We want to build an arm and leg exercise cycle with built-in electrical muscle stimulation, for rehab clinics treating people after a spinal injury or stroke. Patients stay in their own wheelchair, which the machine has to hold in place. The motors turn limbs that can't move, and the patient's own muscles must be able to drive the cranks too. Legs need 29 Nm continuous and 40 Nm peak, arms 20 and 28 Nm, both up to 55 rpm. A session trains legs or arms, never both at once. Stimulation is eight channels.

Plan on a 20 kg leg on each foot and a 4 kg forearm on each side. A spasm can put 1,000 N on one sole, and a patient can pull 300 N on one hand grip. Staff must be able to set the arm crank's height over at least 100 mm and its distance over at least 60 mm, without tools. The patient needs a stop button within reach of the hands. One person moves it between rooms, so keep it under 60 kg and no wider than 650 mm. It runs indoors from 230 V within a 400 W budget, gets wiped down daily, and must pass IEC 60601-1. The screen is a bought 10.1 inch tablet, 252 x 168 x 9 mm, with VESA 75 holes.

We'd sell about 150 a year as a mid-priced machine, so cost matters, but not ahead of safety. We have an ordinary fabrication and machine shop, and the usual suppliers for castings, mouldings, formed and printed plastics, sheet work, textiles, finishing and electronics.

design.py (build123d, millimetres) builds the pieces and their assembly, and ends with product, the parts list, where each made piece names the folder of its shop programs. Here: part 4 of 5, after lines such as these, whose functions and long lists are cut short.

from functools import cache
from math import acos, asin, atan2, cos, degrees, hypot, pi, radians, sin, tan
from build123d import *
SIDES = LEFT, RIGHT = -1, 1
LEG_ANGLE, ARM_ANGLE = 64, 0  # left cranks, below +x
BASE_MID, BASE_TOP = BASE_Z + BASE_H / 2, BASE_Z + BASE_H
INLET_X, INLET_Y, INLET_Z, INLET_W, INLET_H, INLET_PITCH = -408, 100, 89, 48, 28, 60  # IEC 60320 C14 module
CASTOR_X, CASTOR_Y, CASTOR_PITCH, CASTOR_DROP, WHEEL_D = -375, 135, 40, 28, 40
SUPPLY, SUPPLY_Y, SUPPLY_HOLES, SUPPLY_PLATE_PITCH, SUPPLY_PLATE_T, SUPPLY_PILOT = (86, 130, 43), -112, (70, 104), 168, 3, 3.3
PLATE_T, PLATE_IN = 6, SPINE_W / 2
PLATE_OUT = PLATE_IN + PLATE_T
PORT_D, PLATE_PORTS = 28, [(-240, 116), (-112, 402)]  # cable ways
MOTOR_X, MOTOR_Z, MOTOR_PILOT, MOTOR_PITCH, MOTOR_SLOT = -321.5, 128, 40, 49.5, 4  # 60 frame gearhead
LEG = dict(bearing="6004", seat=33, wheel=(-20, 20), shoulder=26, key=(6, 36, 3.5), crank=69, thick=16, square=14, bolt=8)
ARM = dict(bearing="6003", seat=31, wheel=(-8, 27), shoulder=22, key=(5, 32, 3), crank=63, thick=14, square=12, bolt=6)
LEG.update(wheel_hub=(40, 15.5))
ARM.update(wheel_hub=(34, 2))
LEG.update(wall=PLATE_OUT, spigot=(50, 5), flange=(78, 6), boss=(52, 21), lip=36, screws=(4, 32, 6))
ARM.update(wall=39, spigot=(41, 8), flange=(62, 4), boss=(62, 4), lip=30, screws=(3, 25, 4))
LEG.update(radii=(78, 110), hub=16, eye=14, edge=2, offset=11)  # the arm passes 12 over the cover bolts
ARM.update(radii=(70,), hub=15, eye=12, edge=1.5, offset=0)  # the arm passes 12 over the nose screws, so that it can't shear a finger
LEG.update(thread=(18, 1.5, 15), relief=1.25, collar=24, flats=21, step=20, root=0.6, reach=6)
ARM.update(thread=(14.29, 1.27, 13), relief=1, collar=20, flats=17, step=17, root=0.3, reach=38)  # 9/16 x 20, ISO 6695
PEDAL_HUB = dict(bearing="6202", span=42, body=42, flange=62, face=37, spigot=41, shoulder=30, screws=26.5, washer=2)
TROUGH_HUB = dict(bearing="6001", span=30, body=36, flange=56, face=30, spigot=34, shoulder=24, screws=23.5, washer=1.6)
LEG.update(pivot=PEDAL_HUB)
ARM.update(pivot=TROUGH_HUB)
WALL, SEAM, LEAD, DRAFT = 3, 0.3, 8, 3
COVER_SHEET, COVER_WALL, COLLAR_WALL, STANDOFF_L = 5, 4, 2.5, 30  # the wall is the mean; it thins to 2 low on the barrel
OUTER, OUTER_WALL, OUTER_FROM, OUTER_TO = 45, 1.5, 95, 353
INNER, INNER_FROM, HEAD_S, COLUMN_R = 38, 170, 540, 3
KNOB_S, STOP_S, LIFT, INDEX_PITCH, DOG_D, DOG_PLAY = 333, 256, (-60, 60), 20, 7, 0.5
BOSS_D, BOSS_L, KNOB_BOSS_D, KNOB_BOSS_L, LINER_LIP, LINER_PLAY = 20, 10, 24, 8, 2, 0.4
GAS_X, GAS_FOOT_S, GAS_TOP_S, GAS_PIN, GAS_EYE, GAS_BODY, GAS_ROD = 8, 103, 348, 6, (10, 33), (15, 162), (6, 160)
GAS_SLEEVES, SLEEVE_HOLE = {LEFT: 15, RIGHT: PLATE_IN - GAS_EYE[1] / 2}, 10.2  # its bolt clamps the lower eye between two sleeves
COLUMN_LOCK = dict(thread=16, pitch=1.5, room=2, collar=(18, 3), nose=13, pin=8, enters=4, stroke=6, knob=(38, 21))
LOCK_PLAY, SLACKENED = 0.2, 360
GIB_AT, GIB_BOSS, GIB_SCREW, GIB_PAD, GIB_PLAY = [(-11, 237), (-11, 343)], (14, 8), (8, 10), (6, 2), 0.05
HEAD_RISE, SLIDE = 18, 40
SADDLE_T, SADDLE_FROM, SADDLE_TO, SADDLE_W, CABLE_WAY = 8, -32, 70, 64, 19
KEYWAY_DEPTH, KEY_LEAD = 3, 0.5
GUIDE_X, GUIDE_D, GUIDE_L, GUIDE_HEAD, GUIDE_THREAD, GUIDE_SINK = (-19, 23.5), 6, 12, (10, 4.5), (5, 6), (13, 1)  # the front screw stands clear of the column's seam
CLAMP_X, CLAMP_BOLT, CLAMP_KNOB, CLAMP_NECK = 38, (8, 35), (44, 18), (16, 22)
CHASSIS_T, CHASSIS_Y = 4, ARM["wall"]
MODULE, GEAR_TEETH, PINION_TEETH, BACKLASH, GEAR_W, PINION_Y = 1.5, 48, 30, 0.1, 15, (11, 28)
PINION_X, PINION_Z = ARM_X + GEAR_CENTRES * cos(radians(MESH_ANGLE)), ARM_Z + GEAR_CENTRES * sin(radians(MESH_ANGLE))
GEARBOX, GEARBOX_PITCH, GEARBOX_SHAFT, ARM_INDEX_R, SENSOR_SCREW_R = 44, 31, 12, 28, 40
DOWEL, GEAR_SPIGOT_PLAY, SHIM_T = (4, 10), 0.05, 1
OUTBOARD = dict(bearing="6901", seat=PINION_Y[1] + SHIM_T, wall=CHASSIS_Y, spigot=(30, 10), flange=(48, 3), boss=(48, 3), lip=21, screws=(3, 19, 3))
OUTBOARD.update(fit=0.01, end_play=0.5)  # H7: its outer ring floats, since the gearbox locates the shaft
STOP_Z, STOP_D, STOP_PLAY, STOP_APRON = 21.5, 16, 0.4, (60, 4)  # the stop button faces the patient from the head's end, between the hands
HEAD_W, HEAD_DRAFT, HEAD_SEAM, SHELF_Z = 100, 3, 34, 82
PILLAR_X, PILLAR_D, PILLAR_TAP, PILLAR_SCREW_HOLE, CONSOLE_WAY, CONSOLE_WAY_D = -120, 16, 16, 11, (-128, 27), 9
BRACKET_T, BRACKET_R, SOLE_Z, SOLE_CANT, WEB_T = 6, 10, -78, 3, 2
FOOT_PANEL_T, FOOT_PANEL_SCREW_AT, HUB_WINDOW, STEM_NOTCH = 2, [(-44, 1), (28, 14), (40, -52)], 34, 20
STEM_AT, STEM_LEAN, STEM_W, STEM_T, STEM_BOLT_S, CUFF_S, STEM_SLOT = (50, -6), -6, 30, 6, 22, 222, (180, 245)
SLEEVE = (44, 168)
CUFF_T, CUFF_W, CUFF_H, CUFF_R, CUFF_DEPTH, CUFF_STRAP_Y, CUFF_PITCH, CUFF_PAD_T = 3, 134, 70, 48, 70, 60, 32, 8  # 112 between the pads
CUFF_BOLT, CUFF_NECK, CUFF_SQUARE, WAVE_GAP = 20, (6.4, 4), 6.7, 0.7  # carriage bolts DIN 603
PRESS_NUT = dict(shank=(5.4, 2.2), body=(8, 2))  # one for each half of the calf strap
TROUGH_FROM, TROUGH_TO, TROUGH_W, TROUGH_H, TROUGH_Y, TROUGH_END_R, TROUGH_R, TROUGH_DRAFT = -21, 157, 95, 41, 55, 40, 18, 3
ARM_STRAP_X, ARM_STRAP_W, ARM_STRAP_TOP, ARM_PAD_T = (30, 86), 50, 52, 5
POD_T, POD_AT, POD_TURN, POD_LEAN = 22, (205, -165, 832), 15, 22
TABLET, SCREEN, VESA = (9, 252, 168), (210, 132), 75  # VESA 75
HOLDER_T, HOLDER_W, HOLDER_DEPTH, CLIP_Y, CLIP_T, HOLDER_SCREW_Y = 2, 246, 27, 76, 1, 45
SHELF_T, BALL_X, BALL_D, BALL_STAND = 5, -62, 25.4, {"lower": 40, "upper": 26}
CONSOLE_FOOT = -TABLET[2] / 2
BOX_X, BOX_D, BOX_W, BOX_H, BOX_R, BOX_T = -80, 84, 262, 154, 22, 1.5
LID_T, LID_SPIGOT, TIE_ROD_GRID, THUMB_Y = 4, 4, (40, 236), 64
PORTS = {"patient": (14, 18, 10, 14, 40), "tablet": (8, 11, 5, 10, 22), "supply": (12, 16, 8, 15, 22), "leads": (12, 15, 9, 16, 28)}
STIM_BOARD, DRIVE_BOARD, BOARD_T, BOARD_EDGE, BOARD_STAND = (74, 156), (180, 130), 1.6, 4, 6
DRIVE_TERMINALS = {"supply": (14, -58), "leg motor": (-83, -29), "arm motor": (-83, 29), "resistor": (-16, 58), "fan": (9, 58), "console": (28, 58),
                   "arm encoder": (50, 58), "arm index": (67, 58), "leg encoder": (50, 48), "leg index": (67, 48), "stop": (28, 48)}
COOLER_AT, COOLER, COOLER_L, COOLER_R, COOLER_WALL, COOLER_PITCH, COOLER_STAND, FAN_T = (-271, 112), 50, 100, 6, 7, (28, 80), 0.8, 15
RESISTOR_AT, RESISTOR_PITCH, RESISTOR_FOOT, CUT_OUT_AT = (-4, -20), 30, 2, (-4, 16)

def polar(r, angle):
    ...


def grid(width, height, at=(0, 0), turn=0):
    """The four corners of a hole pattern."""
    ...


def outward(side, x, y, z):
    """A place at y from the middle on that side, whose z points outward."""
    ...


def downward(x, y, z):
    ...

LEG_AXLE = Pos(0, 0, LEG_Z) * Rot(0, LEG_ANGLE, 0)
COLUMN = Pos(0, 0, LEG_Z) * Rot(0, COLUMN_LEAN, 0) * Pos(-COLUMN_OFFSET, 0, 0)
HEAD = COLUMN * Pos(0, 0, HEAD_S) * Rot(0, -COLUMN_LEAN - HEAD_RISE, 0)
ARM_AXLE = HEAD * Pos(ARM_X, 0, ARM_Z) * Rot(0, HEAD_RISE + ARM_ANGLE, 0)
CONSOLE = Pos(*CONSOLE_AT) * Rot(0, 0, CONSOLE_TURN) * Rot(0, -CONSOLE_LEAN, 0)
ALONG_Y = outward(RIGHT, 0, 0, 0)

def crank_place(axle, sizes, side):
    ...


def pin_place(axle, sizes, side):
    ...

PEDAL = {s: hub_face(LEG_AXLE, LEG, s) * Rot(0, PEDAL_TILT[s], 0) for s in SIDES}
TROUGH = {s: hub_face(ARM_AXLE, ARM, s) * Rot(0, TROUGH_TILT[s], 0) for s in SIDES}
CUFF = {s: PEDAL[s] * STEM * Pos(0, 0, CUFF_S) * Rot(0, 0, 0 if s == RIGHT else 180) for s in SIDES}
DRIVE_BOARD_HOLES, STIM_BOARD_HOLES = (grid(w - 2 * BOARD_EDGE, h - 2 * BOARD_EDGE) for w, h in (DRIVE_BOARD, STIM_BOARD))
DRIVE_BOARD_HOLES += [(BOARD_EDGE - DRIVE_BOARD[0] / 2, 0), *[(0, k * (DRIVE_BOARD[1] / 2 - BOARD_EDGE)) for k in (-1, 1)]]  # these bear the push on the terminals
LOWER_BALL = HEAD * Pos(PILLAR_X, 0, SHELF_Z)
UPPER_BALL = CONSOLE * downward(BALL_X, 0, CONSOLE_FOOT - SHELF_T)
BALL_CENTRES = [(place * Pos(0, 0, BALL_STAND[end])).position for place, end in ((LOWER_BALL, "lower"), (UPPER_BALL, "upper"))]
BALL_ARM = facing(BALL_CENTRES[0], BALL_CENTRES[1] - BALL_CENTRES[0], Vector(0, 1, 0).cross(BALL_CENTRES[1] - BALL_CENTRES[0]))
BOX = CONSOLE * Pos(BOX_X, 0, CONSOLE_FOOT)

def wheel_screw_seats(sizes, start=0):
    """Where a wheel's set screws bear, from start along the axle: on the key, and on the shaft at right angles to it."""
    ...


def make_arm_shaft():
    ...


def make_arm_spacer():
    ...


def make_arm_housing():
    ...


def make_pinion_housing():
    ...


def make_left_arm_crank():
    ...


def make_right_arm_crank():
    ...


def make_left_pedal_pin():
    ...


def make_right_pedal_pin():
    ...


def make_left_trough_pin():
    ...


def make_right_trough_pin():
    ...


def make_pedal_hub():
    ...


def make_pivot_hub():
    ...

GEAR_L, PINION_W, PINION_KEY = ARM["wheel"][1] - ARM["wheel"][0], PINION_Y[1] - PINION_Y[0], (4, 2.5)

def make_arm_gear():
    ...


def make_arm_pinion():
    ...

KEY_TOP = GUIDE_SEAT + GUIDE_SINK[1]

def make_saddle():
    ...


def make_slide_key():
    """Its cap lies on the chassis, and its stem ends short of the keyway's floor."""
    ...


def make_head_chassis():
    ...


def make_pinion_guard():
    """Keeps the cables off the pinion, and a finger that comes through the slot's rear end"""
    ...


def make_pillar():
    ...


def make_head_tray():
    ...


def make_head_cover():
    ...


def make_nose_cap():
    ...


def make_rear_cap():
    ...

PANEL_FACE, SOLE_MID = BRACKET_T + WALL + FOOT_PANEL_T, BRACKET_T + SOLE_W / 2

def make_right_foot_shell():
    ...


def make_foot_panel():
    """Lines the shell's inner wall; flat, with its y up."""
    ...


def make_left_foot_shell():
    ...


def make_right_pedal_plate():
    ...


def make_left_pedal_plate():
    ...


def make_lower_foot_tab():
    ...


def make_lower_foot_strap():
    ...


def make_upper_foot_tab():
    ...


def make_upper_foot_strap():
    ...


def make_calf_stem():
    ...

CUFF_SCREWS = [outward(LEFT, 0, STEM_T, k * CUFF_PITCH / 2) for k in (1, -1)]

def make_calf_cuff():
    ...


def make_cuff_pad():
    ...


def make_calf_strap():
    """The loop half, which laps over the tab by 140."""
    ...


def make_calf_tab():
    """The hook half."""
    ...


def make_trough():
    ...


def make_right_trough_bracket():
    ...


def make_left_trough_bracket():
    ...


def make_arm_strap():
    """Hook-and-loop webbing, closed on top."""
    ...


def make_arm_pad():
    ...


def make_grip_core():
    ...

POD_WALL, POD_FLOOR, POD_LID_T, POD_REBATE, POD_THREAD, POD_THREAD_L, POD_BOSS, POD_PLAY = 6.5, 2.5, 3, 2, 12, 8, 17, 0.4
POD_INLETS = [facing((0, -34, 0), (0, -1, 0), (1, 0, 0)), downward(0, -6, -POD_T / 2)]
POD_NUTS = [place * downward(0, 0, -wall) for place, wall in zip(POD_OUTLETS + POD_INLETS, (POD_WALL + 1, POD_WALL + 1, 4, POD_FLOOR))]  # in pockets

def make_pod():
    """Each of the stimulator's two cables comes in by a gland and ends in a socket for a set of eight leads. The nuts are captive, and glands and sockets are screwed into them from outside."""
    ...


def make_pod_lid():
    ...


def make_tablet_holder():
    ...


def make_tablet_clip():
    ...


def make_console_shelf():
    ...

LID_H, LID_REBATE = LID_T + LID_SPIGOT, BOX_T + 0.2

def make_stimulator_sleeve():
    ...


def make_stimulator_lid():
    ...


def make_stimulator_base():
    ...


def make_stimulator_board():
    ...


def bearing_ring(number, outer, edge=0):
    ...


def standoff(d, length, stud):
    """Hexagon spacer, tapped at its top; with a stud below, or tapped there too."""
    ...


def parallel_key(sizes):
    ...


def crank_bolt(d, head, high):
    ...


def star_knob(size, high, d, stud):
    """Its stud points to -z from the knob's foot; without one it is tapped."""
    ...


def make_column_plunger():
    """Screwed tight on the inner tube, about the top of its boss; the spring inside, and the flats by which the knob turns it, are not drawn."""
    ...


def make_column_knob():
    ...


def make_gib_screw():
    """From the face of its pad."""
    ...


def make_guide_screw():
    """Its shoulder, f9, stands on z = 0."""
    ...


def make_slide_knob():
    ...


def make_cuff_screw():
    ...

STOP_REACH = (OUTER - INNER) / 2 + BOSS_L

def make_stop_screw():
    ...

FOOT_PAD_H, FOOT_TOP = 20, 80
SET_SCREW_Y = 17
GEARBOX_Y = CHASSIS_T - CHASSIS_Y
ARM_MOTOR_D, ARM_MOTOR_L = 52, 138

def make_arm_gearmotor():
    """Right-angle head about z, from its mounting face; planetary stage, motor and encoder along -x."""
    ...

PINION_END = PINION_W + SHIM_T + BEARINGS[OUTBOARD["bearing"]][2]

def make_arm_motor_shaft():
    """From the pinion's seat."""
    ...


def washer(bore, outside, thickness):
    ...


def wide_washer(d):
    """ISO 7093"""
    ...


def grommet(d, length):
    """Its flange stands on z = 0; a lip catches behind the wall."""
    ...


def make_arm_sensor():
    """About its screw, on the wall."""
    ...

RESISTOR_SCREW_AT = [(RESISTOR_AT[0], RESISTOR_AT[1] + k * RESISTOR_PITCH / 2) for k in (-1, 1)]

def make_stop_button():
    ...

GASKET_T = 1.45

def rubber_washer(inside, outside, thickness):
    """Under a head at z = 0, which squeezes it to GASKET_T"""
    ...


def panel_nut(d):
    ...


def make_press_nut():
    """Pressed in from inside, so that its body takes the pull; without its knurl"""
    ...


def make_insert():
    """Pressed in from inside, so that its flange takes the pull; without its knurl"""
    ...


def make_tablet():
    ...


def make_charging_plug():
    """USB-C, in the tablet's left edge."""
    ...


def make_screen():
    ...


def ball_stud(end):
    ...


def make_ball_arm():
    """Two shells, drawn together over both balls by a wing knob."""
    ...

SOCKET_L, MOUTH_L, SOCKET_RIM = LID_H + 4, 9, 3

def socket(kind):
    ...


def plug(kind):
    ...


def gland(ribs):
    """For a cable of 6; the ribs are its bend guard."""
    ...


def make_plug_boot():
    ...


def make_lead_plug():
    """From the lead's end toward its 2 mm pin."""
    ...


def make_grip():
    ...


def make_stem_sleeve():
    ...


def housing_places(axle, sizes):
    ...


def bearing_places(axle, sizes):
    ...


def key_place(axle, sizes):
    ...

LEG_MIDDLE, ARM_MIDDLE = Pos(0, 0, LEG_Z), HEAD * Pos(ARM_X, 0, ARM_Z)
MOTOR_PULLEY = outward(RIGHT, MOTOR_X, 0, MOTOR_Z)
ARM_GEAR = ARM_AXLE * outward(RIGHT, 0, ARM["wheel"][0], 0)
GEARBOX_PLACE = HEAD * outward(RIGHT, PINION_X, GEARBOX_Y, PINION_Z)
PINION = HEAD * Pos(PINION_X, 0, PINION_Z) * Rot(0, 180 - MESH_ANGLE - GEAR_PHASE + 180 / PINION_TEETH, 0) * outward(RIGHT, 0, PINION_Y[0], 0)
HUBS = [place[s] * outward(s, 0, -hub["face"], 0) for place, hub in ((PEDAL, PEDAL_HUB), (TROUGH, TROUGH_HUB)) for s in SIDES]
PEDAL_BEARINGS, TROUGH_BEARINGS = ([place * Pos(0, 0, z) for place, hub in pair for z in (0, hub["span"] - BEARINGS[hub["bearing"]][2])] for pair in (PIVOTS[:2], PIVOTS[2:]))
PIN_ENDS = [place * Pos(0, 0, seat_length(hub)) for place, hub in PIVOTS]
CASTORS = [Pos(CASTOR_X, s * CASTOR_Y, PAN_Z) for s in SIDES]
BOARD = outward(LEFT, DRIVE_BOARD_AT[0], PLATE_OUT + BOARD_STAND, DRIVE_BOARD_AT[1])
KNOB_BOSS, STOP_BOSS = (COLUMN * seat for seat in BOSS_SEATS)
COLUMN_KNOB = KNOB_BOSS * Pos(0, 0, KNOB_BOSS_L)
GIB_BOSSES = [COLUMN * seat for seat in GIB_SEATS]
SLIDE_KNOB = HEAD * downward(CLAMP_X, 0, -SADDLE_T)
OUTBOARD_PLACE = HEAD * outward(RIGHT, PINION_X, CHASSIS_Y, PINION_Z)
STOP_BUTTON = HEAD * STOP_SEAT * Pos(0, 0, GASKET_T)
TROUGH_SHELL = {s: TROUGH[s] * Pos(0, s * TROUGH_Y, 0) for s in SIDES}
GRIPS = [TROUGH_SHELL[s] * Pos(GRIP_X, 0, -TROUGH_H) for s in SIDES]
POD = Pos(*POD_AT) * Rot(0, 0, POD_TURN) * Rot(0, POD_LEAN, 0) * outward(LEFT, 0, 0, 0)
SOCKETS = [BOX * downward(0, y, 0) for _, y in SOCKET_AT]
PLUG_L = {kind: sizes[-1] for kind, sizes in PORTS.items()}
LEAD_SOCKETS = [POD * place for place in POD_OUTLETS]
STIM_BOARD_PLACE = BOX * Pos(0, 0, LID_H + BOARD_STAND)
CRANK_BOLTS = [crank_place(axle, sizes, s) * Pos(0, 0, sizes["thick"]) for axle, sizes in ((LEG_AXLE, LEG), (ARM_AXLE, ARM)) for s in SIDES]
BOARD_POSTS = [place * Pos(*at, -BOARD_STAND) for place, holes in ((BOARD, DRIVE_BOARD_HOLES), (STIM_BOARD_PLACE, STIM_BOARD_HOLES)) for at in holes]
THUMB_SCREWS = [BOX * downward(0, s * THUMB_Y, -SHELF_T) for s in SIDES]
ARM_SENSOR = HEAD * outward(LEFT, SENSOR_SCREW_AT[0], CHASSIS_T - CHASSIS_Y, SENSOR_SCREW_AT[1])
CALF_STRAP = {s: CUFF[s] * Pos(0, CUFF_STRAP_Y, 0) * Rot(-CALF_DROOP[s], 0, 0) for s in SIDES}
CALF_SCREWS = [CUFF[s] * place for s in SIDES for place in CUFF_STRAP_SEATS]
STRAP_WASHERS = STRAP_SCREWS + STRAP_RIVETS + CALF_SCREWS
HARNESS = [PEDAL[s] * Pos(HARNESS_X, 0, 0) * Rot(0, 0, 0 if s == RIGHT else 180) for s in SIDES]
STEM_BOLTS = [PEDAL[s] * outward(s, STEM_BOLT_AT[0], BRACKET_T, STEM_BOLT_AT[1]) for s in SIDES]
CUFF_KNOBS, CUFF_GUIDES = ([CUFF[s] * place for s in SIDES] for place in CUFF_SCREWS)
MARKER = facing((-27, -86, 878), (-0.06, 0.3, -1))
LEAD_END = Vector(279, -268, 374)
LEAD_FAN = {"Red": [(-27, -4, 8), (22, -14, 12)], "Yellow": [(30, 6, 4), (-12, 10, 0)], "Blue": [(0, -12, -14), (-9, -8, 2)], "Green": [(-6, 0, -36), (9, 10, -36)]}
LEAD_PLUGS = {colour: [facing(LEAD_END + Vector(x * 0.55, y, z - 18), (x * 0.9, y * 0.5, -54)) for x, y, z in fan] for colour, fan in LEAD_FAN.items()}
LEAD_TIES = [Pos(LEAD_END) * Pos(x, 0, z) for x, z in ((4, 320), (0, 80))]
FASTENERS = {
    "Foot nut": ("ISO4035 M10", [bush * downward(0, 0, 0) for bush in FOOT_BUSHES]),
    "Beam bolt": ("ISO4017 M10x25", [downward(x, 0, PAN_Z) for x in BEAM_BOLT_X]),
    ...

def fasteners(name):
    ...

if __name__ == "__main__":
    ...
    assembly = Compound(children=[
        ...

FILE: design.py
        COLUMN_KNOB * make_column_plunger(),  # Column plunger-1
        COLUMN_KNOB * make_column_knob(),  # Column knob-1
        *[place * Pos(0, 0, GIB_PLAY - (OUTER - INNER) / 2) * make_gib_screw() for place in GIB_BOSSES],  # Gib screw
        STOP_BOSS * Pos(0, 0, BOSS_L) * make_stop_screw(),  # Stop screw-1
        HEAD * make_saddle(),  # Saddle-1
        HEAD * make_slide_key(),  # Slide key-1
        HEAD * Pos(0, 0, KEY_TOP) * grommet(CABLE_WAY, KEY_TOP + SADDLE_T),  # Head grommet-1
        *[HEAD * Pos(x, 0, -KEYWAY_DEPTH) * make_guide_screw() for x in GUIDE_X],  # Guide screw
        SLIDE_KNOB * make_slide_knob(),  # Slide knob-1
        # Arm head
        HEAD * make_head_chassis(),  # Head chassis-1
        GEARBOX_PLACE * make_arm_gearmotor(),  # Arm gearmotor-1
        PINION * make_arm_motor_shaft(),  # Arm motor shaft-1
        PINION * make_arm_pinion(),  # Arm pinion-1
        PINION * Pos(0, 0, PINION_W) * washer(GEARBOX_SHAFT + 0.1, 15.5, SHIM_T),  # Pinion shim-1
        OUTBOARD_PLACE * Pos(0, 0, OUTBOARD["seat"] - CHASSIS_Y) * bearing_ring("6901", True),  # Pinion bearing outer-1
        OUTBOARD_PLACE * Pos(0, 0, OUTBOARD["seat"] - CHASSIS_Y) * bearing_ring("6901", False),  # Pinion bearing inner-1
        PINION * Pos(0, 0, PINION_END) * washer(4.3, 15, 1.5),  # Pinion washer-1
        OUTBOARD_PLACE * make_pinion_housing(),  # Pinion housing-1
        HEAD * outward(LEFT, PINION_X, CHASSIS_T - CHASSIS_Y, PINION_Z) * make_pinion_guard(),  # Pinion guard-1
        ARM_GEAR * make_arm_gear(),  # Arm gear-1
        ARM_AXLE * ALONG_Y * make_arm_shaft(),  # Arm shaft-1
        key_place(ARM_AXLE, ARM) * parallel_key(ARM),  # Arm key-1
        ARM_AXLE * outward(RIGHT, 0, ARM["wheel"][1], 0) * make_arm_spacer(),  # Arm spacer-1
        *[place * make_arm_housing() for place in housing_places(ARM_MIDDLE, ARM)],  # Arm housing
        *[place * bearing_ring("6003", True) for place in bearing_places(ARM_MIDDLE, ARM)],  # Arm bearing outer
        *[place * bearing_ring("6003", False) for place in bearing_places(ARM_MIDDLE, ARM)],  # Arm bearing inner
        crank_place(ARM_AXLE, ARM, LEFT) * make_left_arm_crank(),  # Left arm crank-1
        crank_place(ARM_AXLE, ARM, RIGHT) * make_right_arm_crank(),  # Right arm crank-1
        *[place * crank_bolt(ARM["bolt"], 18, 5) for place in CRANK_BOLTS[2:]],  # Arm crank bolt
        ARM_SENSOR * make_arm_sensor(),  # Arm index sensor-1
        HEAD * Pos(PILLAR_X, 0, CHASSIS_T) * make_pillar(),  # Pillar-1
        HEAD * make_head_tray(),  # Head tray-1
        HEAD * make_head_cover(),  # Head cover-1
        HEAD * make_nose_cap(),  # Nose cap-1
        HEAD * make_rear_cap(),  # Rear cap-1
        HEAD * Pos(*CONSOLE_WAY, SHELF_Z) * grommet(CONSOLE_WAY_D, WALL),  # Cap grommet-1
        STOP_BUTTON * make_stop_button(),  # Stop button-1
        STOP_BUTTON * rubber_washer(STOP_D, 22, 1.7),  # Stop button gasket-1
        STOP_BUTTON * downward(0, 0, -GASKET_T - WALL - STOP_APRON[1]) * panel_nut(STOP_D),  # Stop button nut-1
        # Pivots of pedals and troughs
        pin_place(LEG_AXLE, LEG, LEFT) * make_left_pedal_pin(),  # Left pedal pin-1
        pin_place(LEG_AXLE, LEG, RIGHT) * make_right_pedal_pin(),  # Right pedal pin-1
        pin_place(ARM_AXLE, ARM, LEFT) * make_left_trough_pin(),  # Left trough pin-1
        pin_place(ARM_AXLE, ARM, RIGHT) * make_right_trough_pin(),  # Right trough pin-1
        *[place * make_pedal_hub() for place in HUBS[:2]],  # Pedal hub
        *[place * bearing_ring(PEDAL_HUB["bearing"], True) for place in PEDAL_BEARINGS],  # Pedal bearing outer
        *[place * bearing_ring(PEDAL_HUB["bearing"], False, LEG["root"]) for place in PEDAL_BEARINGS],  # Pedal bearing inner
        *[place * washer(8.4, LEG["step"], PEDAL_HUB["washer"]) for place in PIN_ENDS[:2]],  # Pedal washer
        *[place * make_pivot_hub() for place in HUBS[2:]],  # Pivot hub
        *[place * bearing_ring(TROUGH_HUB["bearing"], True) for place in TROUGH_BEARINGS],  # Pivot bearing outer
        *[place * bearing_ring(TROUGH_HUB["bearing"], False, ARM["root"]) for place in TROUGH_BEARINGS],  # Pivot bearing inner
        # Pedals
        PEDAL[LEFT] * make_left_pedal_plate(),  # Left pedal plate-1
        PEDAL[RIGHT] * make_right_pedal_plate(),  # Right pedal plate-1
        PEDAL[LEFT] * make_left_foot_shell(),  # Left foot shell-1
        PEDAL[RIGHT] * make_right_foot_shell(),  # Right foot shell-1
        *[PEDAL[s] * outward(LEFT, 0, y, 0) * make_foot_panel() for s, y in zip(SIDES, (PANEL_FACE - FOOT_PANEL_T, -PANEL_FACE))],  # Foot panel
        *[place * make_lower_foot_tab() for place in HARNESS],  # Lower foot tab
        *[place * make_lower_foot_strap() for place in HARNESS],  # Lower foot strap
        *[place * make_upper_foot_tab() for place in HARNESS],  # Upper foot tab
        *[place * make_upper_foot_strap() for place in HARNESS],  # Upper foot strap
        *[place * wide_washer(4) for place in STRAP_WASHERS],  # Strap washer
        *[place * wide_washer(5) for place in STEM_BOLTS],  # Stem washer
        *[CUFF[s] * outward(LEFT, 0, 0, -CUFF_S) * make_calf_stem() for s in SIDES],  # Calf stem
        *[CUFF[s] * Pos(0, -STEM_T / 2, SLEEVE[0] - CUFF_S) * make_stem_sleeve() for s in SIDES],  # Stem sleeve
        *[CUFF[s] * make_calf_cuff() for s in SIDES],  # Calf cuff
        *[place * Pos(0, 0, -WEB_T - CUFF_T) * make_press_nut() for place in CALF_SCREWS],  # Press nut
        *[CUFF[s] * make_cuff_pad() for s in SIDES],  # Cuff pad
        *[place * washer(6.6, 22, 2) for place in CUFF_KNOBS],  # Knob washer
        *[place * Pos(0, 0, 2) * star_knob(36, 16, 6, 0) for place in CUFF_KNOBS],  # Cuff knob
        *[CUFF[s] * place * downward(0, 0, -STEM_T - CUFF_T) * make_cuff_screw() for s in SIDES for place in CUFF_SCREWS],  # Cuff screw
        *[CALF_STRAP[s] * make_calf_tab() for s in SIDES],  # Calf tab
        *[CALF_STRAP[s] * make_calf_strap() for s in SIDES],  # Calf strap
        # Troughs
        TROUGH[LEFT] * make_left_trough_bracket(),  # Left trough bracket-1
        TROUGH[RIGHT] * make_right_trough_bracket(),  # Right trough bracket-1
        *[TROUGH_SHELL[s] * make_trough() for s in SIDES],  # Trough
        *[TROUGH_SHELL[s] * Pos(x, 0, 0) * make_arm_strap() for s in SIDES for x in ARM_STRAP_X],  # Arm strap
        *[TROUGH_SHELL[s] * Pos(0, 0, WALL + WEB_T - TROUGH_H) * make_arm_pad() for s in SIDES],  # Arm pad
        *[place * make_grip_core() for place in GRIPS],  # Grip core
        *[place * make_grip() for place in GRIPS],  # Grip
        # Console
        LOWER_BALL * ball_stud("lower"),  # Lower ball-1
        BALL_ARM * make_ball_arm(),  # Ball arm-1
        UPPER_BALL * ball_stud("upper"),  # Upper ball-1
        CONSOLE * Pos(0, 0, CONSOLE_FOOT) * make_console_shelf(),  # Console shelf-1
        CONSOLE * make_tablet_holder(),  # Tablet holder-1
        CONSOLE * make_tablet(),  # Tablet-1
        CONSOLE * make_screen(),  # Screen-1
        CONSOLE * make_charging_plug(),  # Charging plug-1
        *[CONSOLE * Pos(0, s * CLIP_Y, -CONSOLE_FOOT) * make_tablet_clip() for s in SIDES],  # Tablet clip
        BOX * make_stimulator_base(),  # Stimulator base-1
        BOX * Pos(0, 0, LID_T) * make_stimulator_sleeve(),  # Stimulator sleeve-1
        BOX * downward(0, 0, BOX_H) * make_stimulator_lid(),  # Stimulator lid-1
        *[BOX * Pos(*at, LID_H) * standoff(4, BOX_H - 2 * LID_H, 0) for at in grid(*TIE_ROD_GRID)],  # Tie rod
        STIM_BOARD_PLACE * make_stimulator_board(),  # Stimulator board-1
        *[place * star_knob(20, 14, 5, SHELF_T + LID_H - 1) for place in THUMB_SCREWS],  # Thumb screw
        *[BOX * Pos(0, s * THUMB_Y, LID_H) * make_insert() for s in SIDES],  # Insert
        *[place * socket("patient") for place in SOCKETS[:2]],  # Socket
        *[place * downward(0, 0, -LID_H) * panel_nut(PORTS["patient"][0]) for place in SOCKETS[:2]],  # Socket nut
        *[place * plug("patient") for place in SOCKETS[:2]],  # Plug
        *[place * Pos(0, 0, PLUG_L["patient"]) * make_plug_boot() for place in SOCKETS[:2]],  # Plug boot
        MARKER * washer(6, 8, 22),  # Cable marker-1
        SOCKETS[2] * socket("tablet"),  # Tablet socket-1
        SOCKETS[2] * downward(0, 0, -LID_H) * panel_nut(PORTS["tablet"][0]),  # Tablet socket nut-1
        SOCKETS[2] * plug("tablet"),  # Tablet plug-1
        SOCKETS[3] * socket("supply"),  # Supply socket-1
        SOCKETS[3] * downward(0, 0, -LID_H) * panel_nut(PORTS["supply"][0]),  # Supply socket nut-1
        SOCKETS[3] * plug("supply"),  # Supply plug-1
        POD * make_pod(),  # Pod-1
        POD * Pos(0, 0, POD_T / 2 - POD_REBATE) * make_pod_lid(),  # Pod lid-1
        POD * POD_INLETS[0] * gland(3),  # Tail gland-1
        POD * POD_INLETS[1] * gland(0),  # Rear gland-1
        *[place * socket("leads") for place in LEAD_SOCKETS],  # Lead socket
        *[POD * place * panel_nut(POD_THREAD) for place in POD_NUTS[:2]],  # Lead socket nut
        *[POD * place * panel_nut(POD_THREAD) for place in POD_NUTS[2:]],  # Gland nut
        LEAD_SOCKETS[1] * plug("leads"),  # Lead set plug-1
        *[place * make_lead_plug() for place in LEAD_PLUGS["Red"]],  # Red lead plug
        *[place * make_lead_plug() for place in LEAD_PLUGS["Yellow"]],  # Yellow lead plug
        *[place * make_lead_plug() for place in LEAD_PLUGS["Blue"]],  # Blue lead plug
        *[place * make_lead_plug() for place in LEAD_PLUGS["Green"]],  # Green lead plug
        *[place * washer(12.6, 14.6, 4) for place in LEAD_TIES],  # Lead tie

        # Fasteners
        *fasteners("Foot nut"),  # Foot nut
        *fasteners("Beam bolt"),  # Beam bolt
        *fasteners("Castor screw"),  # Castor screw
        *fasteners("Retractor washer"),  # Retractor washer
        *fasteners("Retractor bolt"),  # Retractor bolt
        *fasteners("Leg housing screw"),  # Leg housing screw
        *fasteners("Motor screw"),  # Motor screw
        *fasteners("Set screw"),  # Set screw
        *fasteners("Wheel screw"),  # Wheel screw
        *fasteners("Index magnet"),  # Index magnet
        *fasteners("Sensor nut"),  # Sensor nut
        *fasteners("Supply screw"),  # Supply screw
        *fasteners("Supply plate screw"),  # Supply plate screw
        *fasteners("Inlet screw"),  # Inlet screw
        *fasteners("Earth lug"),  # Earth lug
        *fasteners("Earth screw"),  # Earth screw
        *fasteners("Cooler washer"),  # Cooler washer
        *fasteners("Cooler screw"),  # Cooler screw
        *fasteners("Resistor screw"),  # Resistor screw
        *fasteners("Duct screw"),  # Duct screw
        *fasteners("Gas spring bolt"),  # Gas spring bolt
        *fasteners("Board screw"),  # Board screw
        *fasteners("Cover bolt"),  # Cover bolt
        *fasteners("Cover screw"),  # Cover screw
        *fasteners("Skirt screw"),  # Skirt screw
        *fasteners("Shell screw"),  # Shell screw
        *fasteners("Collar screw"),  # Collar screw
        *fasteners("Clamp bolt"),  # Clamp bolt
        *fasteners("Guide washer"),  # Guide washer
        *fasteners("Arm housing screw"),  # Arm housing screw
        *fasteners("Gearbox screw"),  # Gearbox screw
        *fasteners("Gearbox dowel"),  # Gearbox dowel
        *fasteners("Pinion screw"),  # Pinion screw
        *fasteners("Pinion housing screw"),  # Pinion housing screw
        *fasteners("Sensor screw"),  # Sensor screw
        *fasteners("Guard screw"),  # Guard screw
        *fasteners("Tray screw"),  # Tray screw
        *fasteners("Pillar screw"),  # Pillar screw
        *fasteners("Nose screw"),  # Nose screw
        *fasteners("Top screw"),  # Top screw
        *fasteners("Pin washer"),  # Pin washer
        *fasteners("Pin screw"),  # Pin screw
        *fasteners("Hub screw"),  # Hub screw
        *fasteners("Sole screw"),  # Sole screw
        *fasteners("Panel screw"),  # Panel screw
        *fasteners("Strap screw"),  # Strap screw
        *fasteners("Strap rivet"),  # Strap rivet
        *fasteners("Calf strap screw"),  # Calf strap screw
        *fasteners("Stem screw"),  # Stem screw
        *fasteners("Cuff washer"),  # Cuff washer
        *fasteners("Cuff wave washer"),  # Cuff wave washer
        *fasteners("Cuff nut"),  # Cuff nut
        *fasteners("Trough screw"),  # Trough screw
        *fasteners("Cheek rivet"),  # Cheek rivet
        *fasteners("Grip screw"),  # Grip screw
        *fasteners("Ball screw"),  # Ball screw
        *fasteners("Holder nut"),  # Holder nut
        *fasteners("Holder screw"),  # Holder screw
        *fasteners("Tablet screw"),  # Tablet screw
        *fasteners("Clip nut"),  # Clip nut
        *fasteners("Clip screw"),  # Clip screw
        *fasteners("Lid screw"),  # Lid screw
        *fasteners("Pod screw"),  # Pod screw
    ])

    # ================================================================ The product
    WHITE, GREY, DARK, BLACK, CLOTH = "#f1f1ee plastic", "#55555c plastic", "#2c2c30 plastic", "black plastic", "#1b1b1d fabric"
    POWDER, ZINC, BRIGHT = "#efefec paint", "zinc steel", "stainless steel"
    STEEL, STAINLESS, ALLOY, ALUMINIUM, SHEET_ALUMINIUM = "mild steel S235", "stainless steel 304", "alloy steel 42CrMo4", "aluminium 6061-T6", "aluminium 5052-H32"

    def made(material, finish, *names, **more):
        return {name: {"folder": name.lower().replace(" ", "_"), "material": material, "finish": finish, **more} for name in names}

    def both(name):
        return "Left " + name, "Right " + name

    def thread(male, d, pitch, start, end):
        return {"male": male, "d": d, "pitch": pitch, "from": list(start), "to": list(end)}

    COARSE = {3: 0.5, 4: 0.7, 5: 0.8, 6: 1, 8: 1.25, 10: 1.5}

    def stud(d, start, end, pitch=None):
        return thread(True, d, pitch or COARSE[d], (0, 0, start), (0, 0, end))

    def tapped(d, start, end, points=((0, 0),), pitch=None):
        return [thread(False, d, pitch or COARSE[d], (*at, start), (*at, end)) for at in points]

    def bought(name, finish, material, grams, *threads):
        return {"bought": name, "finish": finish, "material": material, "grams": grams, **({"threads": list(threads)} if threads else {})}

    def post(d, length, grams):
        tip = 5 if d == 4 else 6
        return bought(f"hexagon spacer M{d} x {length}, male and female", ZINC, "steel", grams, stud(d, 0, -tip), *tapped(d, length, length - min(2.5 * d, length - 1)))

    def pin_threads(crank_name, pin_name, material, finish, sizes):
        (d, pitch, long), pairs = sizes["thread"], {}
        for crank_copy, pin_copy, hand in zip(both(crank_name), both(pin_name), ({"left": True}, {})):
            pairs |= made(material, finish, crank_copy, threads=[{**hole, **hand} for hole in tapped(d, sizes["offset"], sizes["offset"] + sizes["thick"], [(r, 0) for r in sizes["radii"]], pitch)])
            pairs |= made(ALLOY, ZINC, pin_copy, threads=[{**stud(d, -2 * sizes["relief"], -long, pitch), **hand}])
        return pairs

    def socket_unit(kind, finish, material, grams):
        return bought(CONNECTORS[kind], finish, material, grams, stud(PORTS[kind][0], 0, -SOCKET_L, 1))

    def thin_nut(d, finish, material, grams, pitch=1):
        return bought(f"panel nut M{d} x {pitch}", finish, material, grams, *tapped(d, 0, 3, pitch=pitch))

    RETRACTOR, FOOT, CASTOR = "wheelchair strap retractor with hook", "levelling foot M10, 40 pad", "fixed castor, 40 wheel"
    # Brushless motors of these sizes give 0.62 and 0.45 N m for good; with 55:1 and 56:1 that is 29 and 20 N m at the cranks
    LEG_MOTOR = "geared brushless servo motor 24 V 200 W 3100 rpm, 60 frame, planetary 10:1, with absolute encoder"
    ARM_MOTOR = "geared brushless motor 24 V 150 W 3100 rpm, 52 across, right-angle planetary 35:1, with absolute encoder"
    BALL_MOUNT, TABLET_UNIT, STOP = "double ball mount, 1 inch balls, with wing knob", "tablet computer 10.1 inch, 5 V 10 W", "emergency stop button 16 mm, two opening contacts, 24 V 3 A"
    CONNECTORS = {"patient": "medical push-pull connector M14, 8 ways, keyed, touch-proof, 1500 V", "tablet": "keyed connector M8, 4 ways, 30 V 3 A",
                  "supply": "keyed connector M12, 4 ways, pins in the socket, 30 V 2 A", "leads": "electrode lead connector M12, 8 ways, keyed, touch-proof, 1500 V"}
    COLUMN_PLUNGER = "screw-down pull pin M16 x 1.5 with clamping nose, sprung 8 pin, 15 N, and star knob"
    GAS_SPRING, FAN_SINK = "gas spring 15/6, 100 N, stroke 130, 310 between its eyes", "tunnel heat sink 50 x 50 x 100, 0.55 K/W, with fan 24 V 2 W"
    STAINLESS_SCREWS = ("Cover bolt", "Collar screw", "Nose screw", "Pin screw", "Sole screw", "Panel screw", "Strap screw", "Calf strap screw", "Stem screw", "Clip screw", "Lid screw", "Beam bolt")
    rod = BOX_H - 2 * LID_H

    pieces = {
        **made(STEEL, POWDER, "Cross tube", "Spine", "Floor pan", *both("plate"), "Tie bar", "Cable shelf", "Outer column", "Column boss", "Knob boss", "Gib boss", "Frame bush"),
        **made(STAINLESS, BRIGHT, "Bar bush", "Beam bush", "Hook bar", "Base beam", "Inner column", "Saddle", *both("trough bracket"), "Tablet clip"),
        **made(STEEL, ZINC, "Supply plate", "Head chassis", "Leg housing", "Arm housing", "Pinion housing", "Leg spacer", "Arm spacer"),
        **made("structural steel S355", ZINC, *both("pedal plate"), "Calf stem"),
        **made(ALLOY, "blackened steel", "Leg shaft", "Arm shaft", "Arm gear", "Arm pinion"),
        **pin_threads("leg crank", "pedal pin", "steel C45", "chrome", LEG),
        **pin_threads("arm crank", "trough pin", ALUMINIUM, "aluminium", ARM),
        **made("free-cutting steel 11SMnPb30", "chrome", "Pedal hub", "Pivot hub"),
        **made(ALUMINIUM, "aluminium", "Slide key", "Pillar", "Grip core"),
        **made(SHEET_ALUMINIUM, "aluminium", "Console shelf"),
        **made(SHEET_ALUMINIUM, POWDER, "Tablet holder", "Stimulator sleeve"),
        **made(SHEET_ALUMINIUM, "#232326 paint", "Calf cuff"),
        **made("ABS", WHITE, *both("shell"), "Head cover", "Stimulator lid", "Stimulator base"),
        **made("ABS", "#47474d plastic", *both("skirt"), *both("panel")),
        **made("ABS", GREY, *both("foot shell"), "Foot panel"),
        **made("ABS", "#77777b plastic", "Head tray", "Trough"),
        **made("PA12", POWDER, *both("collar")),
        **made("PA12", WHITE, *both("cover block"), "Column liner", "Pinion guard", "Air duct"),
        **made("PA12", "#77777b paint", "Rear cap"),
        **made("PA12", "#3a3a3c paint", "Nose cap"),
        **made("PA12", "#cfc6b2 paint", "Pod"),
        **made("PA12", "#a9abb1 paint", "Pod lid"),
        **made("fabric", CLOTH, "Lower foot strap", "Lower foot tab", "Upper foot strap", "Upper foot tab", "Calf strap", "Calf tab", "Arm strap"),
        **made("foam", "#26262a foam", "Cuff pad", "Arm pad"),
        **made("FR4", "green", "Drive board", "Stimulator board"),
        **{name: {"bought": part, **({"finish": BRIGHT} if name in STAINLESS_SCREWS else {})} for name, (part, _) in FASTENERS.items()},
        **{f"{name} bearing {ring}": {"bought": "BEARING " + number} for name, number in (("Leg", "6004"), ("Arm", "6003"), ("Pinion", "6901"), ("Pedal", "6202"), ("Pivot", "6001")) for ring in ("inner", "outer")},
        **{f"{colour} lead plug": bought("electrode pin plug 2 mm", f"{colour.lower()} plastic", "PVC", 3) for colour in LEAD_FAN},
        "Bar plug": bought("ribbed plug for flat oval tube 80 x 36", DARK, "LDPE", 18),
        "Foot pad": bought(FOOT, "black rubber", "rubber", 28),
        "Foot stud": bought(FOOT, ZINC, "steel", 42, stud(10, 5, FOOT_TOP - FOOT_PAD_H)),
        "Castor fork": bought(CASTOR, ZINC, "steel", 50),
        "Castor wheel": bought(CASTOR, "grey plastic", "TPU", 26),
        "Retractor": bought(RETRACTOR, "chrome", "steel", 470),
        "Retractor cover": bought(RETRACTOR, "#3b3b3b paint", "steel", 480),
        "Retractor knob": bought(RETRACTOR, BLACK, "PA6", 10),
        "Retractor release": bought(RETRACTOR, "red plastic", "PA6", 3),
        "Retractor hook": bought(RETRACTOR, "black paint", "steel", 140),
        "Leg gearmotor": bought(LEG_MOTOR, "black paint", "steel", 2900, *tapped(5, 0, 12, grid(MOTOR_PITCH, MOTOR_PITCH))),
        "Leg motor shaft": bought(LEG_MOTOR, "steel", "steel", 90),
        "Arm gearmotor": bought(ARM_MOTOR, "black paint", "steel", 1550, *tapped(4, 0, 8, grid(GEARBOX_PITCH, GEARBOX_PITCH))),
        "Arm motor shaft": bought(ARM_MOTOR, "steel", "steel", 56, *tapped(4, PINION_END - 0.3, PINION_END - 11)),
        "Motor pulley": bought("toothed pulley HTD 5M, 20 teeth, 14 bore", "blackened steel", "steel", 115, thread(False, 4, 0.7, (9.3, 0, SET_SCREW_Y), (13, 0, SET_SCREW_Y))),
        "Crank pulley": bought("toothed pulley HTD 5M, 110 teeth, hub 40 long, 20 bore with keyway and two M5 holes", "blackened steel", "steel", 2990,
                               *[thread(False, 5, 0.8, seat.position, (seat * Pos(0, 0, 7.5)).position) for seat in wheel_screw_seats(LEG)]),
        "Belt": bought("toothed belt HTD 1125-5M-20", "black rubber", "rubber", 85),
        "Leg key": bought("parallel key DIN 6885 6 x 6 x 36", "steel", "steel", 10),
        "Arm key": bought("parallel key DIN 6885 5 x 5 x 32", "steel", "steel", 6),
        **{name: bought(f"wide washer ISO 7093, {d}", BRIGHT, "stainless steel", grams) for name, d, grams in (("Strap washer", 4, 0.8), ("Stem washer", 5, 1.5), ("Cover washer", 6, 3))},
        **{name: bought(f"grommet for a {d} hole", "black rubber", "rubber EPDM", 2) for name, d in (("Port grommet", PORT_D), ("Head grommet", CABLE_WAY), ("Cap grommet", CONSOLE_WAY_D))},
        "Pedal washer": bought("shaft end washer 8.4 x 20 x 2", BRIGHT, "stainless steel", 4),
        "Pinion washer": bought("shaft end washer 4.3 x 15 x 1.5", ZINC, "steel", 2),
        "Pinion shim": bought("spacer ring 12.1 x 15.5 x 1", "steel", "steel", 0.6),
        "Knob washer": bought("wide washer ISO 7094, 6", BRIGHT, "stainless steel", 5),
        "Cable marker": bought("marker sleeve for a 6 cable", WHITE, "PVC", 0.6),
        "Lead tie": bought("cable tie 4 wide", "#8b8c90 plastic", "PA6", 0.2),
        "Leg crank bolt": bought("crank bolt M8 x 20 with cap", "#5a5558 paint", "steel", 30, stud(8, 0, -20)),
        "Arm crank bolt": bought("crank bolt M6 x 15 with cap", "chrome", "steel", 12, stud(6, 0, -15)),
        "Leg index sensor": bought("Hall sensor M8, 5 V", BRIGHT, "brass", 10, stud(8, 0, 25, 1)),
        "Arm index sensor": bought("Hall sensor, flat housing, 5 V", BLACK, "PA6", 5, *tapped(3, 0, 5)),
        "Power supply": bought("medical power supply 230 V to 24 V 400 W, enclosed", "aluminium", "aluminium", 620, *tapped(3, 0, 5, grid(*SUPPLY_HOLES))),
        "Mains inlet": bought("IEC C14 inlet 250 V 4 A with filter, two fuses and switch", BLACK, "PA6", 70),
        "Heat sink": bought(FAN_SINK, "aluminium", "aluminium", 360, *tapped(4, 0, COOLER_WALL, grid(*COOLER_PITCH)), *tapped(4, COOLER, COOLER - COOLER_WALL, [*RESISTOR_SCREW_AT, CUT_OUT_AT])),
        "Fan": bought(FAN_SINK, BLACK, "PBT-GF30", 26),
        "Brake resistor": bought("thick-film resistor 6.8 ohm 200 W, SOT-227", BLACK, "ceramic", 30),
        "Thermal cut-out": bought("thermal cut-out 105 C, 10 A, opening, with M4 stud", "aluminium", "aluminium", 6, stud(4, 0, -6)),
        "Board post": post(3, BOARD_STAND, 1.3),
        "Cover post": post(6, STANDOFF_L, 18),
        "Skirt post": post(4, STANDOFF_L, 9),
        "Tie rod": bought(f"hexagon spacer M4 x {rod}, female", "aluminium", "aluminium", 15, *tapped(4, 0, 10), *tapped(4, rod, rod - 10)),
        "Gas spring": bought(GAS_SPRING, "black paint", "steel", 95),
        "Gas spring rod": bought(GAS_SPRING, "chrome", "steel", 45),
        **{name: bought(f"spacer sleeve 10 x 6.4 x {GAS_SLEEVES[s]:g}", ZINC, "steel", grams) for name, s, grams in (("Long sleeve", LEFT, 5.5), ("Short sleeve", RIGHT, 2.2))},
        "Spring pin": bought("spring pin 6 x 38", BRIGHT, "stainless steel", 5),
        "Column plunger": bought(COLUMN_PLUNGER, "blackened steel", "steel", 17, stud(COLUMN_LOCK["thread"], COLUMN_LOCK["room"], -KNOB_BOSS_L, COLUMN_LOCK["pitch"])),
        "Column knob": bought(COLUMN_PLUNGER, BLACK, "steel", 32),
        "Stop screw": bought("dog point set screw ISO 4028 M10 x 16", "blackened steel", "steel", 7, stud(10, 0, 0.5 - STOP_REACH)),
        "Gib screw": bought("set screw M8 x 10 with nylon pad", "blackened steel", "steel", 3.5, stud(GIB_SCREW[0], GIB_PAD[1], GIB_PAD[1] + GIB_SCREW[1])),
        "Guide screw": bought("shoulder screw 6 x 12, M5 x 6, with thread lock", "blackened steel", "steel", 6, stud(GUIDE_THREAD[0], 0, -GUIDE_THREAD[1])),
        "Slide knob": bought("star knob M8, female, with long steel hub", BLACK, "PA6", 48, *tapped(CLAMP_BOLT[0], 0, CLAMP_NECK[1])),
        "Cuff screw": bought(f"carriage bolt DIN 603 M6 x {CUFF_BOLT}", ZINC, "steel", 7, stud(6, -CUFF_NECK[1], -CUFF_BOLT)),
        "Press nut": bought("knurled self-clinching nut M4", ZINC, "steel", 0.8, *tapped(4, PRESS_NUT["shank"][1], -PRESS_NUT["body"][1])),
        "Cuff knob": bought("star knob M6, female", BLACK, "PA6", 16, *tapped(6, 0, 12)),
        "Thumb screw": bought("thumb screw M5 x 12", BLACK, "PA6", 6, stud(5, 0, 1 - SHELF_T - LID_H)),
        "Stop button": bought(STOP, "red plastic", "PA6", 20, stud(16, 0, -14, 1)),
        "Stop button gasket": bought("panel gasket for a 16 mm button", "black rubber", "rubber NBR", 0.3),
        "Cover cushion": bought("rubber washer 4 x 8 x 1.5", "black rubber", "rubber EPDM", 0.1),
        "Stop button nut": thin_nut(16, BLACK, "PA6", 1),
        "Stem sleeve": bought("neoprene sleeve for 30 x 6 strip", "#1b1b1d foam", "foam", 14),
        "Grip": bought("handlebar grip for a 22 bar", "#1d1d1f rubber", "rubber", 55),
        "Lower ball": bought(BALL_MOUNT, "black rubber", "aluminium", 45, stud(6, 0, -14)),
        "Upper ball": bought(BALL_MOUNT, "black rubber", "aluminium", 40, *tapped(6, 0, 14)),
        "Ball arm": bought(BALL_MOUNT, "chrome", "aluminium", 190),
        "Tablet": bought(TABLET_UNIT, WHITE, "ABS", 520, *[thread(False, 4, 0.7, (-TABLET[0], *at), (6 - TABLET[0], *at)) for at in grid(VESA, VESA)]),
        "Screen": bought(TABLET_UNIT, "#14225f paint", "glass", 70),
        "Charging plug": bought(TABLET_UNIT, BLACK, "PVC", 2),
        "Insert": bought("flanged knurled insert M5", "brass", "brass", 2, *tapped(5, 1, 0.5 - LID_H)),
        "Socket": socket_unit("patient", "#dedede plastic", "PPSU", 5),
        "Socket nut": thin_nut(PORTS["patient"][0], "#dedede plastic", "PA6", 1),
        "Plug": bought(CONNECTORS["patient"], "#dedede plastic", "PA6", 12),
        "Plug boot": bought(CONNECTORS["patient"], "black rubber", "TPU", 2),
        **{f"{kind.title()} socket": socket_unit(kind, BRIGHT, "brass", grams) for kind, grams in (("tablet", 4), ("supply", 9))},
        **{f"{kind.title()} socket nut": thin_nut(PORTS[kind][0], BRIGHT, "brass", grams) for kind, grams in (("tablet", 1.3), ("supply", 2))},
        **{f"{kind.title()} plug": bought(CONNECTORS[kind], BLACK, "PA6", grams) for kind, grams in (("tablet", 4), ("supply", 8))},
        "Lead socket": socket_unit("leads", "#8b8c90 plastic", "PPSU", 3),
        **{name: thin_nut(POD_THREAD, "#dedede plastic", "PA6", 0.4, pitch) for name, pitch in (("Lead socket nut", 1), ("Gland nut", 1.5))},
        "Lead set plug": bought(CONNECTORS["leads"], "#8b8c90 plastic", "PA6", 4),
        **{name: bought("cable gland M12 x 1.5" + more, "#cfc6b2 plastic", "PA6", 4, stud(POD_THREAD, 0, -POD_THREAD_L, 1.5)) for name, more in (("Tail gland", " with bend guard"), ("Rear gland", ""))},
    }

    def copies(*names):
        """"Pin" is Pin-1; ("Pin", 3) is Pin-1 to Pin-3; ("Pin", 3, 4) is Pin-3 and Pin-4."""
        spans = [(name, 1, 1) if isinstance(name, str) else name if len(name) == 3 else (name[0], 1, name[1]) for name in names]
        return [f"{name}-{k}" for name, first, last in spans for k in range(first, last + 1)]

    def share(name, each, k):
        """The copies of the k-th limb: 1 and 2 are the left and right pedal, 3 and 4 the troughs."""
        return name, each * (k - 1) + 1, each * k

    def screws(*names):
        return [(name, len(FASTENERS[name][1])) for name in names]

    def spot(place, *at):
        return [round(v, 3) for v in (place * Pos(*at or (0, 0, 0))).position]

    def way(place, *along):
        return [round(v, 5) for v in ((place * Pos(*along or (0, 0, 1))).position - place.position).normalized()]

    HANDS = {1: (LEFT, "Left"), 2: (RIGHT, "Right")}
    FLOOR, ACROSS, UP, DOWN = Location(), [0, 1, 0], [0, 0, 1], [0, 0, -1]

    def pedal(k):
        hand = HANDS[k][1]
        return copies(hand + " pedal plate", hand + " foot shell", share("Hub screw", 4, k), share("Panel screw", len(FOOT_PANEL_SCREW_AT), k), *[share("Strap washer", 2, k + n) for n in (0, 2, 4)],
                      *[share(name, 1, k) for name in ("Pedal hub", "Foot panel", *FOOT_STRAPS, "Calf stem", "Stem washer", "Stem sleeve", "Calf cuff", "Cuff pad", "Knob washer", "Cuff knob",
                                                       "Cuff washer", "Cuff wave washer", "Cuff nut", "Calf tab", "Calf strap")],
                      *[share(name, 2, k) for name in ("Pedal bearing outer", "Sole screw", "Strap screw", "Strap rivet", "Stem screw", "Cuff screw", "Press nut", "Calf strap screw")])

    def trough(k):
        return copies(HANDS[k][1] + " trough bracket", share("Hub screw", 4, k + 2), *[share(name, 2, k) for name in ("Pivot bearing outer", "Arm strap", "Trough screw")],
                      *[share(name, 1, k) for name in ("Pivot hub", "Trough", "Arm pad", "Grip core", "Grip", "Grip screw", "Cheek rivet")])

    FOOT_STRAPS, STOP_PARTS = ("Lower foot tab", "Lower foot strap", "Upper foot tab", "Upper foot strap"), ("Stop button", "Stop button gasket", "Stop button nut")
    DRIVE_POSTS, STIM_POSTS = (1, len(DRIVE_BOARD_HOLES)), (len(DRIVE_BOARD_HOLES) + 1, len(BOARD_POSTS))
    LEAD_COPIES = copies(*[(colour + " lead plug", 2) for colour in LEAD_FAN])
    bodies = {
        "frame": copies("Spine"),
        "left wheel": copies("Castor wheel"),
        "right wheel": copies(("Castor wheel", 2, 2)),
        "leg motor": copies("Leg motor shaft", "Motor pulley", "Set screw"),
        "leg crank": copies("Leg shaft", "Leg key", "Crank pulley", "Leg spacer", "Index magnet", ("Pedal bearing inner", 4), *both("leg crank"), *both("pedal pin"),
                            *[(name, 2) for name in ("Leg bearing inner", "Wheel screw", "Leg crank bolt", "Pedal washer", "Pin screw")]),
        "left pedal": pedal(1),
        "right pedal": pedal(2),
        "column lock": copies("Column plunger"),
        "column knob": copies("Column knob"),
        "column": copies("Inner column", "Saddle", "Slide key", "Head grommet", "Gas spring", "Spring pin", ("Guide screw", 2), *screws("Clamp bolt", "Guide washer")),
        "slide knob": copies("Slide knob"),
        "head": copies("Head chassis", "Arm gearmotor", ("Arm housing", 2), ("Arm bearing outer", 2), "Arm index sensor", "Pillar", "Head tray", "Head cover", "Nose cap", "Rear cap",
                       "Pinion housing", "Pinion bearing outer", "Pinion guard", "Cap grommet", "Lower ball", "Ball arm", *STOP_PARTS,
                       *screws("Arm housing screw", "Gearbox screw", "Gearbox dowel", "Pinion housing screw", "Sensor screw", "Guard screw", "Tray screw", "Pillar screw", "Nose screw", "Top screw")),
        "arm motor": copies("Arm motor shaft", "Arm pinion", "Pinion shim", "Pinion bearing inner", "Pinion washer", "Pinion screw"),
        "arm crank": copies("Arm shaft", "Arm key", "Arm gear", "Arm spacer", ("Index magnet", 2, 2), ("Wheel screw", 3, 4), ("Pivot bearing inner", 4), ("Pin screw", 3, 4), *both("arm crank"), *both("trough pin"),
                            *[(name, 2) for name in ("Arm bearing inner", "Arm crank bolt", "Pin washer")]),
        "left trough": trough(1),
        "right trough": trough(2),
        "console": copies("Upper ball", "Console shelf", "Tablet holder", "Tablet", "Screen", "Charging plug", "Stimulator base", "Stimulator sleeve", "Stimulator lid", "Stimulator board", ("Tie rod", 4), "Cable marker",
                          ("Board post", *STIM_POSTS), ("Board screw", *STIM_POSTS), *[(name, 2) for name in ("Tablet clip", "Thumb screw", "Insert", "Socket", "Socket nut", "Plug", "Plug boot")],
                          *[kind + part for kind in ("Tablet", "Supply") for part in (" socket", " socket nut", " plug")],
                          *screws("Ball screw", "Holder screw", "Holder nut", "Tablet screw", "Clip screw", "Clip nut", "Lid screw")),
        "pod": copies("Pod", "Pod lid", "Tail gland", "Rear gland", ("Lead socket", 2), ("Lead socket nut", 2), ("Gland nut", 2), "Lead set plug", *screws("Pod screw")),
        "leads": LEAD_COPIES + copies(("Lead tie", 2)),
    }

    def joined(how, one, *others):
        return [[one if one[-1].isdigit() else one + "-1", other, how] for other in copies(*others)]

    # The pins' end screws, the crank bolts, the set screws, the clamp bolt, the stop screw, the guide screws, the stem screws, the pillar screw, the ball screw and the lower ball's stud come with a locking patch on their threads
    joins = [
        *joined("weld", "Cross tube", "Spine", "Floor pan", ("Frame bush", 2), "Right plate"),
        *joined("weld", "Spine", "Floor pan", *both("plate")),
        *joined("weld", "Outer column", *both("plate"), "Column boss", "Knob boss", ("Gib boss", 2)),
        *joined("weld", "Tie bar", *both("plate")),
        *joined("weld", "Cable shelf", *both("plate")),
        *joined("weld", "Hook bar", "Base beam", ("Bar bush", 4)),
        *joined("weld", "Base beam", ("Beam bush", 2)),
        *joined("weld", "Saddle", "Inner column"),
        *joined("press", "Hook bar", ("Bar plug", 2)),  # they grip by ribs that are left off
        *[[f"{name} housing-{k}", f"{name} bearing outer-{k}", "press"] for name in ("Leg", "Arm") for k in HANDS],
        *[[f"{name} hub-{(k + 1) // 2}", f"{name} bearing outer-{k}", "press"] for name in ("Pedal", "Pivot") for k in range(1, 5)],
        *joined("press", "Inner column", "Spring pin"),
        *joined("press", "Head chassis", ("Gearbox dowel", 2)),
        *joined("glue", "Crank pulley", "Index magnet"),
        *joined("glue", "Arm gear", ("Index magnet", 2, 2)),
        *joined("press", "Left plate", ("Port grommet", 2)),
        *joined("press", "Right plate", ("Port grommet", 3, 3)),
        *joined("press", "Stimulator base", ("Insert", 2)),
        *joined("press", "Slide key", "Head grommet"),
        *joined("press", "Rear cap", "Cap grommet"),
        *[join for k, (_, hand) in HANDS.items() for join in (
            [hand + " skirt-1", hand + " cover block-1", "glue"], [f"Calf cuff-{k}", f"Cuff pad-{k}", "glue"],
            [f"Grip core-{k}", f"Grip-{k}", "press"], [f"Calf stem-{k}", f"Stem sleeve-{k}", "press"], *joined("press", f"Calf cuff-{k}", share("Press nut", 2, k)),
            *joined("sew", f"Arm pad-{k}", share("Arm strap", 2, k)))],  # the pad clings to the straps by hook and loop
    ]

    def joint(name, kind, on, place, axis, **more):
        return {"name": name, "type": kind, "on": on, "moves": name, "at": spot(place), "axis": axis, **more}

    SLACK_COLUMN, SLACK_SLIDE = {"column lock": SLACKENED}, {"slide knob": SLACKENED}
    PULLED_COLUMN = SLACK_COLUMN | {"column knob": COLUMN_LOCK["stroke"]}
    DRAPE = TROUGH_SHELL[LEFT] * Pos(-42, 0, -TROUGH_H)
    joints = [
        *[joint(hand.lower() + " wheel", "hinge", "frame", CASTORS[k - 1] * Pos(0, 0, -CASTOR_DROP), ACROSS) for k, (_, hand) in HANDS.items()],
        joint("leg motor", "hinge", "frame", MOTOR_PULLEY, ACROSS),
        joint("leg crank", "hinge", "frame", LEG_MIDDLE, ACROSS),
        # No lock stands before a pedal: it turns all round only with its crank up, where the calf support clears the base
        *[joint(hand.lower() + " pedal", "hinge", "leg crank", PEDAL[s], ACROSS, holds_by="hand", after={"leg crank": -s * 90 - LEG_ANGLE + 180}) for s, hand in HANDS.values()],
        # One turn frees each of the two knobs; turned further, they unscrew
        joint("column lock", "screw", "frame", COLUMN_KNOB, way(COLUMN_KNOB), pitch=COLUMN_LOCK["pitch"], range=[0, SLACKENED]),
        joint("column knob", "slide", "column lock", COLUMN_KNOB, way(COLUMN_KNOB), range=[0, COLUMN_LOCK["stroke"]], after=SLACK_COLUMN, holds_by=copies("Column knob", "Column plunger")),
        joint("column", "slide", "frame", COLUMN * Pos(0, 0, KNOB_S), way(COLUMN), range=list(LIFT), after=PULLED_COLUMN, holds_by=copies("Column plunger", "Inner column")),
        joint("slide knob", "screw", "column", SLIDE_KNOB, way(SLIDE_KNOB), pitch=COARSE[CLAMP_BOLT[0]], range=[0, SLACKENED]),
        joint("head", "slide", "column", HEAD, way(HEAD, 1, 0, 0), range=[-SLIDE, SLIDE], after=SLACK_SLIDE, holds_by=copies("Slide key", "Head chassis")),
        joint("arm motor", "hinge", "head", PINION, ACROSS),
        joint("arm crank", "hinge", "head", ARM_MIDDLE, ACROSS),
        *[joint(hand.lower() + " trough", "hinge", "arm crank", TROUGH[s], ACROSS, holds_by="hand") for s, hand in HANDS.values()],
        joint("console", "ball", "head", Pos(BALL_CENTRES[1]), way(CONSOLE), range={"tilt": [-30, 30], "lean": [-15, 15], "turn": [-30, 30]}, holds_by=copies("Upper ball", "Ball arm")),
        *[joint(name, "ball", "left trough", DRAPE, UP, slack=True) for name in ("pod", "leads")],
    ]
    stops = [*[{"joint": "column", "at": at, "between": copies("Inner column", "Stop screw")} for at in LIFT],
             *[{"joint": "head", "at": at, "between": copies("Head chassis", "Slide key")} for at in (-SLIDE, SLIDE)]]
    couples = [{"follows": "leg motor", "drive": "leg crank", "between": copies("Motor pulley", "Crank pulley"), "belt": "Belt-1"},
               # The teeth are greased at assembly, with a tacky PAO gear grease that doesn't harm the covers
               {"follows": "arm motor", "drive": "arm crank", "ratio": -GEAR_TEETH / PINION_TEETH, "between": copies("Arm pinion", "Arm gear")}]
    drives = [{"joint": "leg crank", "by": copies("Leg gearmotor", "Leg motor shaft"), "rated": 29, "peak": 40, "speed": 330, "brake": False},
              {"joint": "arm crank", "by": copies("Arm gearmotor", "Arm motor shaft"), "rated": 20, "peak": 28, "speed": 330, "brake": False}]

    def cable(d, finish, *points):
        """Points are (body, place) or (body, place, heading); without a heading the cable runs from the point before toward the next."""
        spots = [Vector(p[1]) for p in points]
        headings = [p[2] if p[2:] else ((spots[min(k + 1, len(spots) - 1)] - spots[k]).normalized() + (spots[k] - spots[max(k - 1, 0)] if k else spots[1] - spots[0]).normalized()) if k < len(spots) - 1 else spots[k] - spots[k - 1]
                    for k, p in enumerate(points)]
        return {"d": d, "finish": finish, "through": [[p[0], list(p[1]), [round(v, 4) for v in Vector(h).normalized()]] for p, h in zip(points, headings)]}

    def on(body, place, *points):
        """Points (x, y, z) or (x, y, z, heading) in the axes of a place."""
        return [(body, spot(place, *p[:3]), *[way(place, *h) for h in p[3:]]) for p in points]

    X, Y, Z, BACK, NEAR, SINK = (1, 0, 0), (0, 1, 0), (0, 0, 1), (-1, 0, 0), (0, -1, 0), (0, 0, -1)

    def terminal(name, along=0):
        u, v = DRIVE_TERMINALS[name]
        return on("frame", BOARD, (u + along, v, BOARD_T + 4, BACK if "motor" in name else Y if v > 0 else NEAR))

    def through_port(dx, dz):
        x, z = PLATE_PORTS[0]
        return on("frame", FLOOR, (x + dx, -PLATE_OUT + 4, z + dz, Y), (x + dx, PLATE_OUT, z + dz, Y))

    def to_the_cooler(name, along, dx, dz):
        return [*terminal(name, along), *on("frame", FLOOR, (-180, -50, 258 + dz, BACK), (-226 + dz / 2, -53, 200, SINK), (-236 + dx, -44, 140, SINK)), *through_port(dx, dz)]

    def to_the_leg_motor(k):
        """Over the gearhead and along its rear, away from the cooler."""
        return on("frame", FLOOR, (-262, 46 + 7 * k, 150), (MOTOR_X, 48 + 7 * k, MOTOR_Z + 36, BACK), (MOTOR_REAR - 12, 90, MOTOR_Z + 8 * k, Y), (MOTOR_REAR - 18, 160 + 30 * k, MOTOR_Z + 8 * k, Y))

    def up_the_column(name, k):
        """Behind the gas spring, round the tip of the plunger's pin."""
        (x, z), (u, v), (a, b) = PLATE_PORTS[1], polar(4.6, 36 + 72 * k), ((-2, 12.5), (-8, 8), (-4.5, 0), (-8, -8), (-2, -12.5))[k]
        return [*terminal(name), *on("frame", FLOOR, *[(-228, -46, 240, Z)] * (name == "arm motor"), (x + 2 * u, -46, z - 45 + 2 * v, Z), (x + 1.4 * u, -PLATE_IN, z + 1.4 * v, (0.2, 1, 0.3))),
                *on("frame", COLUMN, (a - 2, b, OUTER_FROM, (0.2, 0, 1))), *on("column", COLUMN, (a, b, INNER_FROM + 100, Z), (a, b, GAS_TOP_S + 20, Z), (u + 4, v, HEAD_S - 50, Z)),
                *on("column", HEAD, (u, v, -SADDLE_T, Z), (u, v, KEY_TOP, Z)),
                *on("head", HEAD, (-SLIDE - 12, 24 + v, 22 + u, BACK))]  # low, under the gears

    SUPPLY_END, SUPPLY_Z, INLET_BACK = SUPPLY_Y + SUPPLY[1] / 2, BASE_TOP + SUPPLY_PLATE_T + 18, INLET_X + 26
    MOTOR_REAR, ARM_MOTOR_SIDE = MOTOR_X - 30, GEARBOX_Y + (GEARBOX + ARM_MOTOR_D) / 2
    WIRE, PATIENT = "black rubber", "#8b8c90 plastic"

    def electrode_lead(k, pin):
        u, v = polar(5, 45 * k)
        return cable(2.6, PATIENT, *on("pod", LEAD_SOCKETS[1], (0.5 * u, 0.5 * v, PLUG_L["leads"], Z)), *on("left trough", DRAPE, (3 * k - 10, 19, -4, Z), (3 * k - 8, 0, 6, NEAR), (2 * k + 2, -36, -6, (0.6, -0.6, -0.6))),
                     *on("leads", Pos(LEAD_END), (u + 10, v, 470, SINK)), *[point for tie in LEAD_TIES for point in on("leads", tie, (u, v, 2, SINK))], *on("leads", pin, (0, 0, 0, Z)))

    def into_the_pod(k, reach):
        return [*on("pod", POD * POD_INLETS[k], (0, 0, reach, SINK), (0, 0, -POD_THREAD_L, SINK)), *on("pod", LEAD_SOCKETS[1 - k], (0, 0, -SOCKET_L, Z))]
